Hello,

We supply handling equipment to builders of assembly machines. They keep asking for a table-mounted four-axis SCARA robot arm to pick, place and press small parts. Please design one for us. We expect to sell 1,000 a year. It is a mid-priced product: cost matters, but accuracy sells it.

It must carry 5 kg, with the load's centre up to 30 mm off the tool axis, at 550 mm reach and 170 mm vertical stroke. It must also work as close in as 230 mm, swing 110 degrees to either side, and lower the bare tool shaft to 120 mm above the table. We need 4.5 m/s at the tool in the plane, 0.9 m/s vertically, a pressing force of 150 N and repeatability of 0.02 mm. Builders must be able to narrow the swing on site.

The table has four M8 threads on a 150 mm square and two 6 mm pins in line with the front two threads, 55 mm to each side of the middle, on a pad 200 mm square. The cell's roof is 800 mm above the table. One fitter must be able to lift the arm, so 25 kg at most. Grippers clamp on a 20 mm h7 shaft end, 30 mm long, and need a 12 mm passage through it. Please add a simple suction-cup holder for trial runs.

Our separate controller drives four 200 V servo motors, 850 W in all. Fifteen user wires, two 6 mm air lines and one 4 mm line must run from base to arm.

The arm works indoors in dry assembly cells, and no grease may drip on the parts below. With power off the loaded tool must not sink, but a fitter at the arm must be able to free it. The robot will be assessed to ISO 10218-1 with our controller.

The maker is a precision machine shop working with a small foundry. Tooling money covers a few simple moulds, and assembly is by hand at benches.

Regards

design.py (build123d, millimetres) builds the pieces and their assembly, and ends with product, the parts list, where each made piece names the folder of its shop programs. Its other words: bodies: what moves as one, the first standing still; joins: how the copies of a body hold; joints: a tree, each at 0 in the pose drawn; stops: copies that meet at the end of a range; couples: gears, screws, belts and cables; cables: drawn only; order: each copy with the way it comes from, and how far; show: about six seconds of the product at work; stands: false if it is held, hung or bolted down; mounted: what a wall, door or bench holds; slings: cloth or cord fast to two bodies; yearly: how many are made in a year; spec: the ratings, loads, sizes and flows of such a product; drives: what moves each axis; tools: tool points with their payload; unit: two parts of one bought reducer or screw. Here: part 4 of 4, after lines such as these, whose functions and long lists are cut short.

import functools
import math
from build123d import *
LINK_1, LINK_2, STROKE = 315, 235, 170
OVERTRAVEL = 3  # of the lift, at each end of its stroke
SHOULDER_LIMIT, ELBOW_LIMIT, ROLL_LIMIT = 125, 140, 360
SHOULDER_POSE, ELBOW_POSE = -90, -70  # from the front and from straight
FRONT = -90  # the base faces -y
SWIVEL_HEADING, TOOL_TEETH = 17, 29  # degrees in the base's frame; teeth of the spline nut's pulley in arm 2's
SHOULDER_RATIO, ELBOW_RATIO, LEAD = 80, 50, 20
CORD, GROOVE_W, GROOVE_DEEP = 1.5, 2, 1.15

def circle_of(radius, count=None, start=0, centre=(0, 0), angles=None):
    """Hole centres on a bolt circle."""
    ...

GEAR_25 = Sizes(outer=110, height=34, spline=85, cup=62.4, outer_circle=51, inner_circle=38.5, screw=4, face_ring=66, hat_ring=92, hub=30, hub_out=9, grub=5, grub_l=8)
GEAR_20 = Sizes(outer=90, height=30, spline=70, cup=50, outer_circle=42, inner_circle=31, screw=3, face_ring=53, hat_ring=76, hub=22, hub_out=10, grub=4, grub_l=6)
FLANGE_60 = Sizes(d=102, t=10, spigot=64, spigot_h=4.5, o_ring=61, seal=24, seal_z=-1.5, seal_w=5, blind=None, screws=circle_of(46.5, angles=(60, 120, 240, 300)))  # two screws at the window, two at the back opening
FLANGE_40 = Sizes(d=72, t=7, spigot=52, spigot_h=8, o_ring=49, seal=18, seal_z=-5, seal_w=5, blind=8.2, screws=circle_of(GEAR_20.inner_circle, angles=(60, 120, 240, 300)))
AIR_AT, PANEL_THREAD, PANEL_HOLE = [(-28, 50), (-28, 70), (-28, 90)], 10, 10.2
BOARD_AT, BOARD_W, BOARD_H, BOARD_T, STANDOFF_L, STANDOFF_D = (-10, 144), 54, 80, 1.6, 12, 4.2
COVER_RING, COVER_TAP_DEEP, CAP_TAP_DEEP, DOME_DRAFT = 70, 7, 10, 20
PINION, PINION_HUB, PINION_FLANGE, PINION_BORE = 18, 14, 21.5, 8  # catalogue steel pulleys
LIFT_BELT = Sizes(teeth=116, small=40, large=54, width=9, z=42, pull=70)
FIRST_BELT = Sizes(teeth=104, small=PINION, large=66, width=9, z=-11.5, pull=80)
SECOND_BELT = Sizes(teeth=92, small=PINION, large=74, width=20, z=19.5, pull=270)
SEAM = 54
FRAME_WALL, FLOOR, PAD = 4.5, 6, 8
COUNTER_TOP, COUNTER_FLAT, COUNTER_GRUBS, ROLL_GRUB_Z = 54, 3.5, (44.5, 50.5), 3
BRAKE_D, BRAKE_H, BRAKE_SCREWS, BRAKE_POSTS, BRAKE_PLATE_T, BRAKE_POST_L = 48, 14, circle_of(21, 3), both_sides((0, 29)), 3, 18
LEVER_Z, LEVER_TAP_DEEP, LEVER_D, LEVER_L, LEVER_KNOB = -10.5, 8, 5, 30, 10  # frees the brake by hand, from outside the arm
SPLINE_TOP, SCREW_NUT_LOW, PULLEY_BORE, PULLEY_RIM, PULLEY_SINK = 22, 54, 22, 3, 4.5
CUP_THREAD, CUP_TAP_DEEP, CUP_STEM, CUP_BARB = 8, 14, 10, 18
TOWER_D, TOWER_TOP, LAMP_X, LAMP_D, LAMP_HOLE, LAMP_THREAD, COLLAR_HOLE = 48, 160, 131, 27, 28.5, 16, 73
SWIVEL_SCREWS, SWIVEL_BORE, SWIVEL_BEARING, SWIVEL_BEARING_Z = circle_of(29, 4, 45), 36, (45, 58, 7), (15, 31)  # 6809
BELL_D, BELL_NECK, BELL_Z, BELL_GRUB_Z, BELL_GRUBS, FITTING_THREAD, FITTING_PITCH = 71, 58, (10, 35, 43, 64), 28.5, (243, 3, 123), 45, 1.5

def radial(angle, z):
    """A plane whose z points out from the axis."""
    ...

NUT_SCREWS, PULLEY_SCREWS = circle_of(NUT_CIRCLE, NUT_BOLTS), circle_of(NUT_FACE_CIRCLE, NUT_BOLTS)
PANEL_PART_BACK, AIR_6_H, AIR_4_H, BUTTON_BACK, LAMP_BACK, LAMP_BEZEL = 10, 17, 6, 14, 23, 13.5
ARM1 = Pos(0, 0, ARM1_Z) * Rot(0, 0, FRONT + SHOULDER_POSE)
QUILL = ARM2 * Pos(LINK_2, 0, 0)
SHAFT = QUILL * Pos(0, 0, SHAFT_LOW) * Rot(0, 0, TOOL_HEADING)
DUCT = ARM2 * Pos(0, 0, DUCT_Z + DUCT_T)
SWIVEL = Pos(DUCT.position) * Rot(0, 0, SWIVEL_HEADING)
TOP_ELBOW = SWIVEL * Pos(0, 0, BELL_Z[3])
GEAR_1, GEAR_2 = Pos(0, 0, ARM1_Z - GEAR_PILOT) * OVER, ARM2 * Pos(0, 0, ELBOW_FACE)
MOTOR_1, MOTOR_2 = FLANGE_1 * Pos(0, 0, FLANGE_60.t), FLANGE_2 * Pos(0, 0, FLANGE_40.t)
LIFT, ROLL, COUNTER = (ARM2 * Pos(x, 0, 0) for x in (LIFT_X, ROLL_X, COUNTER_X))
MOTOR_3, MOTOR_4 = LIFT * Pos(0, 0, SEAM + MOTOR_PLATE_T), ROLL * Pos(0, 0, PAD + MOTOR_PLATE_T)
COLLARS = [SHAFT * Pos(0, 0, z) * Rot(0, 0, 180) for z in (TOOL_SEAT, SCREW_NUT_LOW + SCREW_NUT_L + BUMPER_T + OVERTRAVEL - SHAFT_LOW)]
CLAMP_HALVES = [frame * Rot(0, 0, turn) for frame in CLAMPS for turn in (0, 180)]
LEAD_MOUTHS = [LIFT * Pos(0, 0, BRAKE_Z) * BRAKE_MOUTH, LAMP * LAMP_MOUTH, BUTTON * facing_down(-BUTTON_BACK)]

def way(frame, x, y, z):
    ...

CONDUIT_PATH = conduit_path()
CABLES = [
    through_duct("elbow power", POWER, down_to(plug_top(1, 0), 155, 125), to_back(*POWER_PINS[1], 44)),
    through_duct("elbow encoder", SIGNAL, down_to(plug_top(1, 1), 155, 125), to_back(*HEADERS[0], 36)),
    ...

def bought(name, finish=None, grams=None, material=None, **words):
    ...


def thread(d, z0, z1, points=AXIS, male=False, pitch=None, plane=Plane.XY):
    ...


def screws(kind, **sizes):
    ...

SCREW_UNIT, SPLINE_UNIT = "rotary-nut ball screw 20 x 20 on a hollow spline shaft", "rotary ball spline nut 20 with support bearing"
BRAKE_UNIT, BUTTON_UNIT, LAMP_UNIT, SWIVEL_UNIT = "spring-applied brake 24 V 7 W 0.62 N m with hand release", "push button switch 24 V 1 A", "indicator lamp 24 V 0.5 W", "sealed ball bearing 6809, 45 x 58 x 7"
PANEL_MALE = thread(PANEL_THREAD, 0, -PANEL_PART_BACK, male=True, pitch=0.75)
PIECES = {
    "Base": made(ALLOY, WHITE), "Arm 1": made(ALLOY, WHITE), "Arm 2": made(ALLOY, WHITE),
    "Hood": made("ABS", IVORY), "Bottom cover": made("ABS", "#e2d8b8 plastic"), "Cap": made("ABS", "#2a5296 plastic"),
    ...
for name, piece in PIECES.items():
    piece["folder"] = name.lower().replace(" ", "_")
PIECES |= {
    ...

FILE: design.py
    "Spline nut bearing": bought(SPLINE_UNIT, "steel", 230, "steel"), "Spline nut": bought(SPLINE_UNIT, "steel", 560, "steel", threads=thread(4, SPLINE_TOP, SPLINE_TOP - 11, PULLEY_SCREWS)),
    "Brake": bought(BRAKE_UNIT, "blackened steel", 120, "steel", threads=thread(3, 0, -8, BRAKE_SCREWS) + thread(4, BRAKE_D / 2, BRAKE_D / 2 - LEVER_TAP_DEEP, plane=radial(90, LEVER_Z))), "Brake disc": bought(BRAKE_UNIT, "brown plastic", 4, "bakelite"),
    "Brake lever": bought(BRAKE_UNIT, "zinc steel", 12, "steel", threads=thread(4, 0, 1 - LEVER_TAP_DEEP, male=True)),
    **{name: bought(f"timing belt 3GT, {belt.teeth} teeth, {belt.width} wide", "black rubber", belt.width, "rubber") for name, belt in (("Lift belt", LIFT_BELT), ("First roll belt", FIRST_BELT), ("Second roll belt", SECOND_BELT))},
    "Roll motor pulley": bought("flanged timing pulley 3GT, 18 teeth, for a 9 mm belt, stepped bore 8", "blackened steel", 21, "steel", threads=[t for a in (0, 90) for t in thread(3, PINION_HUB / 2, PINION_BORE / 2, plane=radial(a, ROLL_GRUB_Z))]),
    "Countershaft pinion": bought("flanged timing pulley 3GT, 18 teeth, for a 20 mm belt, bore 8", "blackened steel", 35, "steel", threads=[t for z in COUNTER_GRUBS for t in thread(4, PINION_HUB / 2, PINION_BORE / 2, plane=radial(0, z))]),
    "Countershaft bearing outer": bought("BEARING 6001"), "Countershaft bearing inner": bought("BEARING 6001"),
    "Countershaft washer": bought("thick washer DIN 7349 4.3 x 12 x 1.6", "zinc steel", 1.2, "steel"), "Countershaft shim": bought("shim ring 12 x 16 x 1.5", "steel", 1, "steel"),
    "Swivel bearing inner": bought(SWIVEL_UNIT, "steel", 17, "steel"), "Swivel bearing outer": bought(SWIVEL_UNIT, "steel", 23, "steel"),
    "Swivel circlip": bought("lugless constant-section circlip 45 x 1.75, for the DIN 471 groove", "blackened steel", 7.5, "spring steel", flexible=True),
    "Shoulder lower O-ring": bought(f"ORING {GEAR_25.face_ring}x{CORD}"), "Shoulder upper O-ring": bought(f"ORING {GEAR_25.hat_ring}x{CORD}"),
    "Elbow upper O-ring": bought(f"ORING {GEAR_20.face_ring}x{CORD}"), "Elbow lower O-ring": bought(f"ORING {GEAR_20.hat_ring}x{CORD}"), "Elbow cover O-ring": bought(f"ORING {COVER_RING}x{CORD}"),
    "Shoulder flange O-ring": bought(f"ORING {FLANGE_60.o_ring}x{CORD}"), "Elbow flange O-ring": bought(f"ORING {FLANGE_40.o_ring}x{CORD}"),
    **screws("ISO7089", Slot_washer="M4", Terminal_washer="M4", Clamp_washer="M4"),
    "Harness grommet": bought("slit multi-hole cable grommet 40 x 12 with two lips, 14 ways", "black rubber", 14, "rubber NBR"),
    "Shoulder oil seal": bought("oil seal 14 x 24 x 5", "black rubber", 4, "rubber NBR"), "Elbow oil seal": bought("oil seal 8 x 18 x 5", "black rubber", 2, "rubber NBR"),
    "Motor washer": bought("washer ISO 7092 size 4", "zinc steel", 0.1, "steel"),
    "Stop bumper": bought("urethane ring 21 x 28 x 4", "black rubber", 1.3, "TPU"),
    "Brass pad": bought("brass thrust pad 3.2 x 1.5", "brass", 0.1, "brass"),
    "Buffer spacer": bought("steel spacer 4.3 x 8 x 10", "zinc steel", 2.8, "steel"), "Buffer washer": bought("washer ISO 7093 size 4", "zinc steel", 0.8, "steel"),
    "Conduit": bought("corrugated polyamide conduit, 40 outside", "#1c1c1e plastic", 120, "PA6", flexible=True),
    "Base conduit elbow": bought("flanged elbow for 40 mm conduit", "#1c1c1e plastic", 110, "PA6"),
    "Arm conduit elbow": bought("elbow M45 for 40 mm conduit", "#1c1c1e plastic", 110, "PA6", threads=thread(FITTING_THREAD, 0, -12, male=True, pitch=FITTING_PITCH)),
    "Motor plug": bought("keyed motor plug, 4 poles, 250 V 10 A", "white plastic", 4, "PA6"), "Encoder plug": bought("keyed encoder plug, 6 poles, 50 V 1 A", "black plastic", 3, "PA6"),
    "Power plug": bought("keyed crimp plug, 24 poles and earth, 250 V 13 A", "white plastic", 12, "PA6"),
    "Socket plug": bought("keyed crimp plug, 16 poles, 50 V 1 A", "white plastic", 2, "PA6"), "Lead plug": bought("keyed crimp plug, 2 poles, 50 V 2 A", "white plastic", 0.4, "PA6"),
    "Power socket": bought("round power socket, 24 poles and a leading earth contact, 250 V 13 A", "black paint", 65, "aluminium"),
    "Signal socket": bought("D-sub socket, 37 poles", "nickel", 16, "steel"), "User socket": bought("D-sub socket, 15 poles", "nickel", 9, "steel"),
    "Socket screw": bought("D-sub jack screw M3", "nickel", 1, "brass", threads=thread(3, 0, -5, male=True)),
    "White air fitting": bought("push-in bulkhead union for 6 mm tube, white", "#d8d8dc plastic", 9, "brass", threads=PANEL_MALE),
    "Black air fitting": bought("push-in bulkhead union for 6 mm tube, black", "black plastic", 9, "brass", threads=PANEL_MALE),
    "Small air fitting": bought("push-in bulkhead union for 4 mm tube", "#a8452e plastic", 7, "brass", threads=PANEL_MALE),
    "Panel nut": bought("panel nut M10 x 0.75", "nickel", 2, "brass", threads=thread(PANEL_THREAD, 0, 3, pitch=0.75)),
    "Brake release switch": bought(BUTTON_UNIT, "black plastic", 6, "PA6", threads=PANEL_MALE), "Brake release button": bought(BUTTON_UNIT, "white plastic", 1, "PA6"),
    "Lamp": bought(LAMP_UNIT, "chrome", 20, "brass", threads=thread(LAMP_THREAD, 0, -PANEL_PART_BACK, male=True, pitch=1)), "Lamp lens": bought(LAMP_UNIT, "#e0480c plastic", 3, "PC"),
    "Lamp nut": bought("panel nut M16 x 1", "nickel", 3, "brass", threads=thread(LAMP_THREAD, 0, 3, pitch=1)),
    "Earth terminal": bought("crimp ring terminal M4", "tin", 1, "copper"), "Earth washer": bought("toothed lock washer DIN 6798 4.3", "zinc steel", 0.2, "spring steel"), "Standoff": bought(f"STANDOFF M3x{STANDOFF_L}"),
    "Tape wrap": bought("green PVC tape", "#1c9868 plastic", 6, "PVC"),
    "Suction cup": bought("suction cup 35 with M8 stem and hose barb", "#e6d4dc plastic", 20, "silicone", threads=thread(CUP_THREAD, 0, CUP_STEM, male=True)),
    # Set screws, stop bolts and all screws on reducers, pulleys and posts go in with thread locker. The stop bolts are of class 12.9.
    **screws("ISO4762", Top_ring_screw="M8x20", Shoulder_stop_bolt="M10x12", Shoulder_end_screw="M5x12", Shoulder_spline_screw="M4x16", Shoulder_flange_screw="M4x20", Shoulder_motor_screw="M5x16", Back_plate_screw="M4x10",
             Conduit_elbow_screw="M4x10", Power_socket_screw="M3x8", Earth_screw="M4x6", Base_earth_screw="M4x10", Shoulder_output_screw="M4x25", Cap_screw="M4x10", Elbow_output_screw="M3x30", Elbow_cover_screw="M3x8", Elbow_spline_screw="M3x20",
             Elbow_flange_screw="M4x16", Elbow_motor_screw="M4x12", Elbow_end_screw="M3x16", Elbow_stop_bolt="M10x16", Spline_flange_screw="M4x12", Spline_pulley_screw="M4x20", Holder_screw="M4x20", Screw_flange_screw="M4x16",
             Screw_pulley_screw="M4x16", Collar_screw="M4x12", Housing_screw="M4x12", Countershaft_screw="M4x10", Belt_motor_screw="M4x10", Motor_plate_screw="M4x12", Brake_post_screw="M4x25", Brake_screw="M3x8",
             Bottom_cover_screw="M4x8", Clamp_screw="M4x16", Clamp_mounting_screw="M4x12", Spigot_screw="M4x20", Hood_screw="M4x10", User_panel_screw="M3x6"),
    **screws("ISO4026", Shoulder_set_screw="M5x8", Elbow_set_screw="M4x6", Tool_set_screw="M5x8", Roll_set_screw="M3x4", Lift_set_screw="M3x5", Swivel_set_screw="M4x5", Pinion_set_screw="M4x4"),
    **screws("ISO7045", Maintenance_plate_screw="M3x6", Board_screw="M3x6"), **screws("ISO10642", Duct_post_screw="M5x16", Panel_mounting_screw="M5x12", Countershaft_pulley_screw="M3x6"), **screws("ISO7380", Buffer_screw="M4x20"),
    **screws("ISO2338", Ring_dowel="6x14"),
    # Each diamond pin is pressed in with its lands square to the line to its partner: the round dowel, or the reducer's axis.
    **{name: bought(f"hardened diamond dowel pin {size}, press-fit shank ground to p6", "steel", grams, "steel")
       for name, size, grams in (("Ring diamond pin", "6 x 14", 2.4), ("Shoulder dowel", "4 x 20", 1.8), ("Shoulder output dowel", "4 x 10", 0.8), ("Elbow dowel", "3 x 24", 1.2), ("Elbow output dowel", "3 x 8", 0.3))},
}
for name, finish in (("Maintenance plate screw", "blackened steel"), ("Hood screw", "zinc steel"), ("Cap screw", "zinc steel"), ("Collar screw", "zinc steel")):
    PIECES[name]["finish"] = finish


def copies(*names):
    """Copies by name: "Screw:4" is the first four, "Screw:3-6" the third to the sixth, "Screw" the first."""
    out = []
    for name in names:
        piece, _, span = name.partition(":")
        first, _, last = span.rpartition("-")
        out += [f"{piece}-{k}" for k in range(int(first or 1), int(last or 1) + 1)]
    return out


BODIES = {
    "base": copies("Base"),
    "shoulder rotor": copies("Shoulder rotor", "Shoulder wave generator", "Shoulder end screw", "Shoulder set screw:2", "Brass pad"),
    "arm 1": copies("Arm 1", "Shoulder flexspline", "Shoulder upper O-ring", "Shoulder output screw:12", "Shoulder output dowel", "Cap", "Cap screw", "Shoulder buffer", "Elbow buffer", "Buffer spacer:2", "Buffer washer:2", "Buffer screw:2",
                    "Elbow flexspline", "Elbow lower O-ring", "Elbow output dowel", "Elbow output screw:12", "Elbow cover O-ring", "Elbow cover", "Elbow cover screw:12"),
    "arm 2": copies("Arm 2", "Elbow circular spline", "Elbow upper O-ring", "Elbow spline screw:12", "Elbow motor flange", "Elbow oil seal", "Elbow flange O-ring", "Elbow flange screw:4", "Elbow motor", "Elbow encoder", "Elbow motor screw:4",
                    "Elbow dowel", "Elbow stop bolt", "Motor plug:2-4", "Encoder plug:2-4", "Spline nut bearing", "Spline flange screw:6", "Nut holder", "Holder screw:4", "Screw nut bearing", "Screw flange screw:6", "Countershaft housing", "Housing screw:2",
                    "Countershaft bearing outer:2", "Roll motor plate", "Roll motor", "Roll encoder", "Lift motor plate", "Lift motor", "Lift encoder", "Motor washer:4", "Belt motor screw:4", "Motor plate screw:8", "Brake plate", "Brake post:2",
                    "Brake post screw:2", "Brake", "Brake lever", "Brake screw:3", "Lift belt", "First roll belt", "Second roll belt", "Bottom cover", "Bottom cover screw:4", "Slot washer:10", "Duct post:2", "Duct post screw:4", "Duct plate", "Harness grommet",
                    "Swivel spigot", "Spigot screw:4", "Swivel bearing inner:2", "Swivel circlip", "Earth terminal:4-4", "Terminal washer:4-4", "Earth washer:4-4", "Earth screw:4-4", "Hood", "Hood screw:5", "User panel", "User panel screw:4", "User socket:2-2",
                    "Socket screw:5-6", "White air fitting:2-2", "Black air fitting:2-2", "Small air fitting:2-2", "Panel nut:4-7", "Brake release switch", "Brake release button", "Lamp", "Lamp lens", "Lamp nut",
                    "Harness clamp:2", "Clamp screw:2", "Panel spacer", "Panel mounting screw:2", "Socket plug:3-3", "Lead plug:3"),
    "elbow rotor": copies("Elbow rotor", "Elbow wave generator", "Elbow end screw", "Elbow set screw:2", "Brass pad:2-2"),
    "spline nut": copies("Spline nut", "Spline nut pulley", "Spline pulley screw:6", "Stop bumper"),
    "shaft": copies("Shaft", "Stop collar:2", "Collar screw:2", "Tool sleeve", "Tool set screw", "Tape wrap", "Suction cup"),
    "screw nut": copies("Screw nut", "Screw nut pulley", "Screw pulley screw:6", "Stop bumper:2-2"),
    "lift rotor": copies("Lift rotor", "Lift motor pulley", "Lift set screw:2", "Large belt guide:2", "Brake disc"),
    "countershaft": copies("Countershaft", "Countershaft bearing inner:2", "Bearing spacer", "Countershaft pulley", "Countershaft pulley screw:4", "Countershaft washer", "Countershaft screw", "Countershaft shim", "Countershaft pinion", "Pinion set screw:2"),
    "roll rotor": copies("Roll rotor", "Roll motor pulley", "Roll set screw:2"),
    "swivel": copies("Swivel collar", "Swivel bearing outer:2", "Swivel spacer", "Swivel set screw:3", "Arm conduit elbow"),
}

UP, DOWN, REARWARD, INWARD = [0, 0, 1], [0, 0, -1], [0, 1, 0], [0, -1, 0]


def hinge(name, on, moves, frame, **words):
    return {"name": name, "type": "hinge", "on": on, "moves": moves, "at": list(frame.position), "axis": UP, **words}


def put(side, travel, *names):
    """One step for each name; the copies of a name go in together."""
    return [{"put": copies(name) if name[0] != "@" else [name], "from": list(side), "travel": travel} for name in names]


def unit(side, travel, *names):
    return [{"put": copies(*names), "from": list(side), "travel": travel}]


def first(*names):
    return [{"put": copies(*names)}]


def group(name, steps):
    return [{"group": name, "steps": steps}]


def looped(name):
    return [{"put": copies(name), "in_place": "threaded"}]


def put_grubs(frame, name, pad=None):
    return put(way(frame, 1, 0, 0), 30, name) + (put(way(frame, 0, 1, 0), 30, pad) if pad else []) + put(way(frame, 0, 1, 0), 30, name + ":2-2")


def motor_steps(joint, frame, pad):
    out = way(frame, 0, 0, 1)
    return (first(f"{joint} motor flange") + put(-out, 20, f"{joint} oil seal", f"{joint} flange O-ring") + unit(out, 50, f"{joint} motor", f"{joint} rotor", f"{joint} encoder") + put(out, 130, f"{joint} motor screw:4")
            + put(-out, 40, f"{joint} wave generator", f"{joint} end screw") + put_grubs(frame, f"{joint} set screw", pad))


def clamp_steps(k):
    """The k-th clamp is closed round its grommet before it is screwed down."""
    halves = [(way(CLAMP_HALVES[n - 1], 0, 1, 0), f":{n}-{n}") for n in (2 * k - 1, 2 * k)]
    return first(f"Harness grommet:{k}-{k}") + [step for name in ("Harness clamp", "Clamp screw") for side, n in halves for step in put(side, 30, name + n)]


def earth_steps(side, span, screw=None):
    """The toothed washer lies between the bare metal and the terminal."""
    return put(side, 20, *[f"{name}:{span}" for name in ("Earth washer", "Earth terminal", "Terminal washer")], screw or f"Earth screw:{span}")


ARM2_STEPS = [
    *first("Elbow circular spline", "Elbow flexspline"), *put(UP, 30, "Elbow upper O-ring", "@frame"), *put(UP, 80, "Elbow spline screw:12"), *put(DOWN, 20, "Elbow lower O-ring"),
    *put(UP, 120, "@elbow motor", "Elbow flange screw:4"),
    *unit(UP, 120, "Spline nut bearing", "Spline nut"), *put(UP, 70, "Spline flange screw:6", "Spline nut pulley", "Spline pulley screw:6"),
    # The second roll belt comes down with the countershaft, already between the pinion's flanges, and slides over the spline nut's pulley, which has none.
    # Each belt goes on slack; its slots' screws are tightened while the gauge pulls at the eye. The second roll belt is set before the first.
    *put(UP, 80, "@countershaft", "Slot washer:9-10", "Housing screw:2"), *put(DOWN, 20, "Countershaft pulley", "Countershaft pulley screw:4"),
    *put(UP, 120, "@roll motor"), *looped("First roll belt"), *put(UP, 120, "Slot washer:4", "Motor plate screw:4"),
    *put(UP, 380, "@lift unit"), *put(UP, 60, "Holder screw:4"), *put(UP, 110, "Slot washer:5-8", "Motor plate screw:5-8"),
    *put(way(LIFT, 0, 1, 0), 40, "Brake lever"),
    *put(UP, 60, "Duct post:2"), *put(DOWN, 30, "Duct post screw:2"),
    *put(DOWN, 280, "Bottom cover", "Stop bumper"), *put(DOWN, 30, "Bottom cover screw:4"), *put(UP, 40, "Stop bumper:2-2"),
    *put(DOWN, 60, "Stop collar"), *put(way(COLLARS[0], 0, 1, 0), 30, "Collar screw"), *put(UP, 40, "Stop collar:2-2"), *put(way(COLLARS[1], 0, 1, 0), 30, "Collar screw:2-2"),
]
ORDER = [
    *first("Base"), *earth_steps(DOWN, "5-5", "Base earth screw"), *put(UP, 20, "Ring dowel", "Ring diamond pin"),
    *group("top ring", first("Top ring") + put(UP, 30, "Shoulder dowel", "Shoulder stop bolt:2")),
    *group("shoulder motor", motor_steps("Shoulder", MOTOR_1, "Brass pad")),
    *group("shoulder drive", first("Shoulder circular spline", "Shoulder flexspline") + put(DOWN, 20, "Shoulder lower O-ring", "@top ring") + put(DOWN, 30, "Shoulder spline screw:12")
           + put(DOWN, 60, "@shoulder motor") + put(DOWN, 140, "Shoulder flange screw:4", "Motor plug", "Encoder plug")),
    *put(UP, 160, "@shoulder drive"), *put(UP, 30, "Top ring screw:4", "Shoulder upper O-ring"),
    *group("arm 1", first("Arm 1") + put(DOWN, 50, "Shoulder output dowel", "Shoulder buffer", "Buffer spacer", "Buffer washer", "Buffer screw")
           + put(UP, 40, "Elbow output dowel", "Elbow buffer", "Buffer spacer:2-2", "Buffer washer:2-2", "Buffer screw:2-2")),
    *put(UP, 60, "@arm 1", "Shoulder output screw:12", "Cap", "Cap screw"),
    *group("frame", first("Arm 2") + put(DOWN, 30, "Elbow dowel", "Elbow stop bolt")),
    *group("elbow motor", motor_steps("Elbow", MOTOR_2, "Brass pad:2-2")),
    *group("countershaft", first("Countershaft") + unit(UP, 70, "Countershaft bearing outer", "Countershaft bearing inner") + put(UP, 70, "Bearing spacer", "Countershaft housing")
           + unit(UP, 50, "Countershaft bearing outer:2-2", "Countershaft bearing inner:2-2") + put(UP, 50, "Countershaft shim", "Countershaft pinion", "Countershaft washer", "Countershaft screw")
           + put(way(COUNTER, 1, 0, 0), 20, "Pinion set screw:2") + looped("Second roll belt")),
    *group("roll motor", first("Roll motor plate") + unit(UP, 40, "Roll motor", "Roll rotor", "Roll encoder") + put(UP, 110, "Motor washer:2", "Belt motor screw:2") + put(DOWN, 30, "Roll motor pulley") + put_grubs(ROLL, "Roll set screw")),
    *group("lift pulley", first("Lift motor pulley") + put(DOWN, 30, "Large belt guide") + put(UP, 20, "Large belt guide:2-2")),
    *group("brake", first("Brake", "Brake disc") + put(UP, 20, "Brake plate", "Brake screw:3")),
    *group("lift motor", first("Lift motor plate") + unit(UP, 40, "Lift motor", "Lift rotor", "Lift encoder") + put(UP, 110, "Motor washer:3-4", "Belt motor screw:3-4") + put(DOWN, 30, "@lift pulley") + put_grubs(LIFT, "Lift set screw")
           + looped("Lift belt") + put(DOWN, 50, "Brake post:2", "@brake", "Brake post screw:2")),
    # The lift belt is meshed on the bench, in plain view; motor and ball screw then go into the frame together.
    *group("lift unit", first("Screw nut bearing", "Screw nut", "Shaft") + put(DOWN, 360, "Nut holder") + put(UP, 40, "Screw flange screw:6") + put(DOWN, 340, "Screw nut pulley", "Screw pulley screw:6", "@lift motor")),
    *group("arm 2", ARM2_STEPS),
    *put(UP, 50, "@arm 2"), *put(DOWN, 60, "Elbow output screw:12", "Elbow cover O-ring", "Elbow cover", "Elbow cover screw:12"),
    *put(UP, 60, "Motor plug:2-4", "Encoder plug:2-4"), {"put": copies("Lead plug"), "path": [list(way(LEAD_MOUTHS[0], 0, 0, 14)), [0, 0, 160]]},
    *group("duct clamp", clamp_steps(1)),
    *group("duct", first("Swivel spigot") + unit(UP, 30, "Swivel bearing inner", "Swivel bearing outer") + put(UP, 30, "Swivel spacer") + unit(UP, 30, "Swivel bearing inner:2-2", "Swivel bearing outer:2-2") + put(UP, 20, "Swivel circlip")
           + put(DOWN, 30, "Duct plate", "@duct clamp", "Spigot screw:4") + earth_steps(DOWN, "4-4")),
    *put(UP, 30, "@duct", "Duct post screw:3-4"), *put(UP, 40, "Swivel collar"),
    *[step for k, a in enumerate(BELL_GRUBS) for step in put(way(SWIVEL * Rot(0, 0, a), 1, 0, 0), 15, f"Swivel set screw:{k + 1}-{k + 1}")],
    *group("user panel", first("User panel") + put(UP, 25, "User socket:2-2", "Socket screw:5-6", "White air fitting:2-2", "Black air fitting:2-2", "Small air fitting:2-2") + unit(UP, 25, "Brake release switch", "Brake release button")
           + unit(UP, 40, "Lamp", "Lamp lens") + put(DOWN, 25, "Panel nut:4-4", "Panel nut:5-5", "Panel nut:6-6", "Panel nut:7-7", "Lamp nut")),
    # Every line is plugged in while the arm is still open.
    *put(UP, 30, "Panel spacer", "@user panel", "Panel mounting screw:2"), *put(DOWN, 15, "Socket plug:3-3"),
    *put(way(LEAD_MOUTHS[1], 0, 0, 1), 8, "Lead plug:2-2"), *put(DOWN, 8, "Lead plug:3-3"),
    # The loom's base end is still free: hood, elbow and conduit are threaded over it, and then the back plate with its elbow. Only then is that end clamped and plugged.
    *put(UP, 200, "Hood"), *put(UP, 25, "Hood screw:5", "User panel screw:4", "Arm conduit elbow"), *put(way(TOP_ELBOW, 1, 0, 0), 30, "Conduit"),
    *group("base clamp", clamp_steps(2)),
    *group("back plate", first("Back plate") + put(REARWARD, 30, "Standoff:4", "Power socket", "Power socket screw:4", "Signal socket", "User socket", "Socket screw:4", "White air fitting", "Black air fitting", "Small air fitting",
                                                 "Base conduit elbow", "Conduit elbow screw:4")
           + put(INWARD, 30, "@base clamp", "Clamp washer:4", "Clamp mounting screw:4", "Panel nut:3") + earth_steps(INWARD, "3") + put(INWARD, 30, "Relay board", "Board screw:4", "Power plug", "Socket plug:2")),
    *put(REARWARD, 50, "@back plate"), *put(REARWARD, 20, "Back plate screw:6"),  # the conduit bends, and clips into the elbow
    *put(INWARD, 30, "Maintenance plate", "Maintenance plate screw:2"),
    *group("tool", first("Tool sleeve") + put(DOWN, 20, "Suction cup") + [{"put": copies("Tape wrap"), "in_place": "wound"}]),
    *put(DOWN, 40, "@tool"), *put(way(SHAFT, 1, 0, 0), 20, "Tool set screw"),
]


def pose(shoulder, elbow, seconds, **others):
    x, y = circle_of(LINK_1, angles=[FRONT + shoulder])[0]
    riser = CONDUIT_PATH @ 0
    turned_by = shoulder - SHOULDER_POSE + elbow - ELBOW_POSE
    heading = math.degrees(math.atan2(riser.Y - y, riser.X - x))
    return {"move": {"shoulder": shoulder - SHOULDER_POSE, "elbow": elbow - ELBOW_POSE, "swivel": round(heading - SWIVEL_HEADING - turned_by), **others}, "seconds": seconds}


product = {
    "name": "Four-axis SCARA robot, 550 mm reach",
    "yearly": 1000,
    "pieces": PIECES,
    "bodies": BODIES,
    "joins": [
        *[[f"{part.title()} plug-{k + 1}", f"{joint} {part}-1", "press"] for k, joint in enumerate(("Shoulder", "Elbow", "Lift", "Roll")) for part in ("motor", "encoder")],  # each plug also latches
        *[[f"{joint} oil seal-1", f"{joint} motor flange-1", "press"] for joint in ("Shoulder", "Elbow")],
        *[[c, "Swivel spigot-1", "press"] for c in copies("Swivel bearing inner:2")],
        *[[a, b, "press"] for a, b in zip(copies("Power plug", "Socket plug:3", "Lead plug:3"), copies("Power socket", "Signal socket", "User socket:2", "Brake", "Lamp", "Brake release switch"))],
        *[["Lift motor pulley-1", c, "stake"] for c in copies("Large belt guide:2")],
        *[[c, "Back plate-1", "press"] for c in copies("Standoff:4")],
        *[[c, f"Harness grommet-{k // 2 + 1}", "clamp"] for k, c in enumerate(copies("Harness clamp:4"))],
        *[[a, b, "press"] for a, b in zip(copies("Ring dowel", "Ring diamond pin", "Shoulder dowel", "Shoulder output dowel", "Elbow output dowel", "Elbow dowel"), copies("Base", "Base", "Top ring", "Arm 1", "Arm 1", "Arm 2"))],
        *[[c, "Shaft-1", "clamp"] for c in copies("Stop collar:2")], ["Tape wrap-1", "Tool sleeve-1", "glue"],
        ["Stop bumper-1", "Spline nut-1", "glue"], ["Stop bumper-2", "Screw nut-1", "glue"],
    ],
    "joints": [
        # The stop bolts meet their buffers 1 degree beyond the ranges of shoulder and elbow, with 9 mm of urethane before the lugs.
        # The origins of all four axes are taught to the controller, which keeps them; the dowels bring a refitted joint back to its own.
        hinge("shoulder", "base", "arm 1", ARM1, range=[-SHOULDER_LIMIT - SHOULDER_POSE, SHOULDER_LIMIT - SHOULDER_POSE]),
        hinge("elbow", "arm 1", "arm 2", GEAR_2, range=[-ELBOW_LIMIT - ELBOW_POSE, ELBOW_LIMIT - ELBOW_POSE]),
        hinge("roll", "arm 2", "spline nut", QUILL, range=[-ROLL_LIMIT, ROLL_LIMIT]),
        {"name": "lift", "type": "slide", "on": "spline nut", "moves": "shaft", "at": list(QUILL.position), "axis": UP, "range": [-OVERTRAVEL, STROKE + OVERTRAVEL]},  # bumper to bumper; the controller works from 0 to STROKE
        hinge("shoulder rotor", "base", "shoulder rotor", MOTOR_1), hinge("elbow rotor", "arm 2", "elbow rotor", MOTOR_2),
        hinge("screw nut", "arm 2", "screw nut", QUILL * Pos(0, 0, SEAM)), hinge("lift rotor", "arm 2", "lift rotor", MOTOR_3),
        hinge("countershaft", "arm 2", "countershaft", COUNTER * Pos(0, 0, PAD)), hinge("roll rotor", "arm 2", "roll rotor", MOTOR_4),
        hinge("swivel", "arm 2", "swivel", DUCT * Pos(0, 0, SWIVEL_BEARING_Z[0])),
    ],
    "stops": [{"joint": "lift", "at": STROKE + OVERTRAVEL, "between": ["Stop collar-1", "Stop bumper-1"]}, {"joint": "lift", "at": -OVERTRAVEL, "between": ["Stop collar-2", "Stop bumper-2"]}],
    "couples": [
        {"follows": "shoulder rotor", "drive": "shoulder", "ratio": -SHOULDER_RATIO, "between": ["Shoulder wave generator-1", "Shoulder flexspline-1"], "unit": True},
        {"follows": "elbow rotor", "drive": "elbow", "ratio": ELBOW_RATIO, "between": ["Elbow wave generator-1", "Elbow flexspline-1"], "unit": True},
        {"follows": "screw nut", "drive": "lift", "ratio": -360 / LEAD, "between": ["Screw nut-1", "Shaft-1"], "unit": True},  # it also turns one to one with the roll
        {"follows": "lift rotor", "drive": "screw nut", "between": ["Lift motor pulley-1", "Screw nut pulley-1"], "belt": "Lift belt-1"},
        {"follows": "countershaft", "drive": "roll", "between": ["Countershaft pinion-1", "Spline nut pulley-1"], "belt": "Second roll belt-1"},
        {"follows": "roll rotor", "drive": "countershaft", "between": ["Roll motor pulley-1", "Countershaft pulley-1"], "belt": "First roll belt-1"},
    ],

    "drives": [
        {"joint": "shoulder", "by": ["Shoulder motor-1", "Shoulder rotor-1"], "rated": 75, "peak": 137, "speed": 340, "brake": False},  # the amplifier keeps the peak to the reducer's
        {"joint": "elbow", "by": ["Elbow motor-1", "Elbow rotor-1"], "rated": 18, "peak": 54, "speed": 540, "brake": False},
        {"joint": "lift", "by": ["Lift motor-1", "Lift rotor-1"], "rated": 170, "peak": 500, "speed": 1100, "brake": True, "with": "roll"},
        {"joint": "roll", "by": ["Roll motor-1", "Roll rotor-1"], "rated": 6.5, "peak": 10.5, "speed": 1870, "brake": False},  # the amplifier keeps the peak to 300 N of the second belt's 400
    ],
    "tools": [{"on": "Shaft-1", "at": list(SHAFT.position), "payload_kg": 5}],
    "slings": [["Conduit-1", "base", "swivel"]],  # a springy tube that clips into both elbows
    "cables": CABLES,
    "order": ORDER,
    "show": [
        {"move": {"lift": 150}, "seconds": 0.6}, pose(-20, 50, 1.2, roll=90), {"move": {"lift": 10}, "seconds": 0.5}, {"move": {"lift": 150}, "seconds": 0.5},
        pose(45, 80, 1, roll=-180), {"move": {"lift": 10}, "seconds": 0.5}, {"move": {"lift": 150}, "seconds": 0.5},
        pose(SHOULDER_POSE, ELBOW_POSE, 1.6, roll=0, swivel=0), {"move": {"lift": 0}, "seconds": 0.6},
    ],
    "stands": False,
    "mounted": ["Base-1"],
    "spec": {"grams": 20200, "volts": 200, "watts": 850, "mates": [["Base-1", "holes 150"]],  # 20 kg and the user's tool
             "loads": [{"on": "Shaft-1", "newtons": 150, "way": UP, "at": list(SHAFT.position)}]},  # the insertion force
}
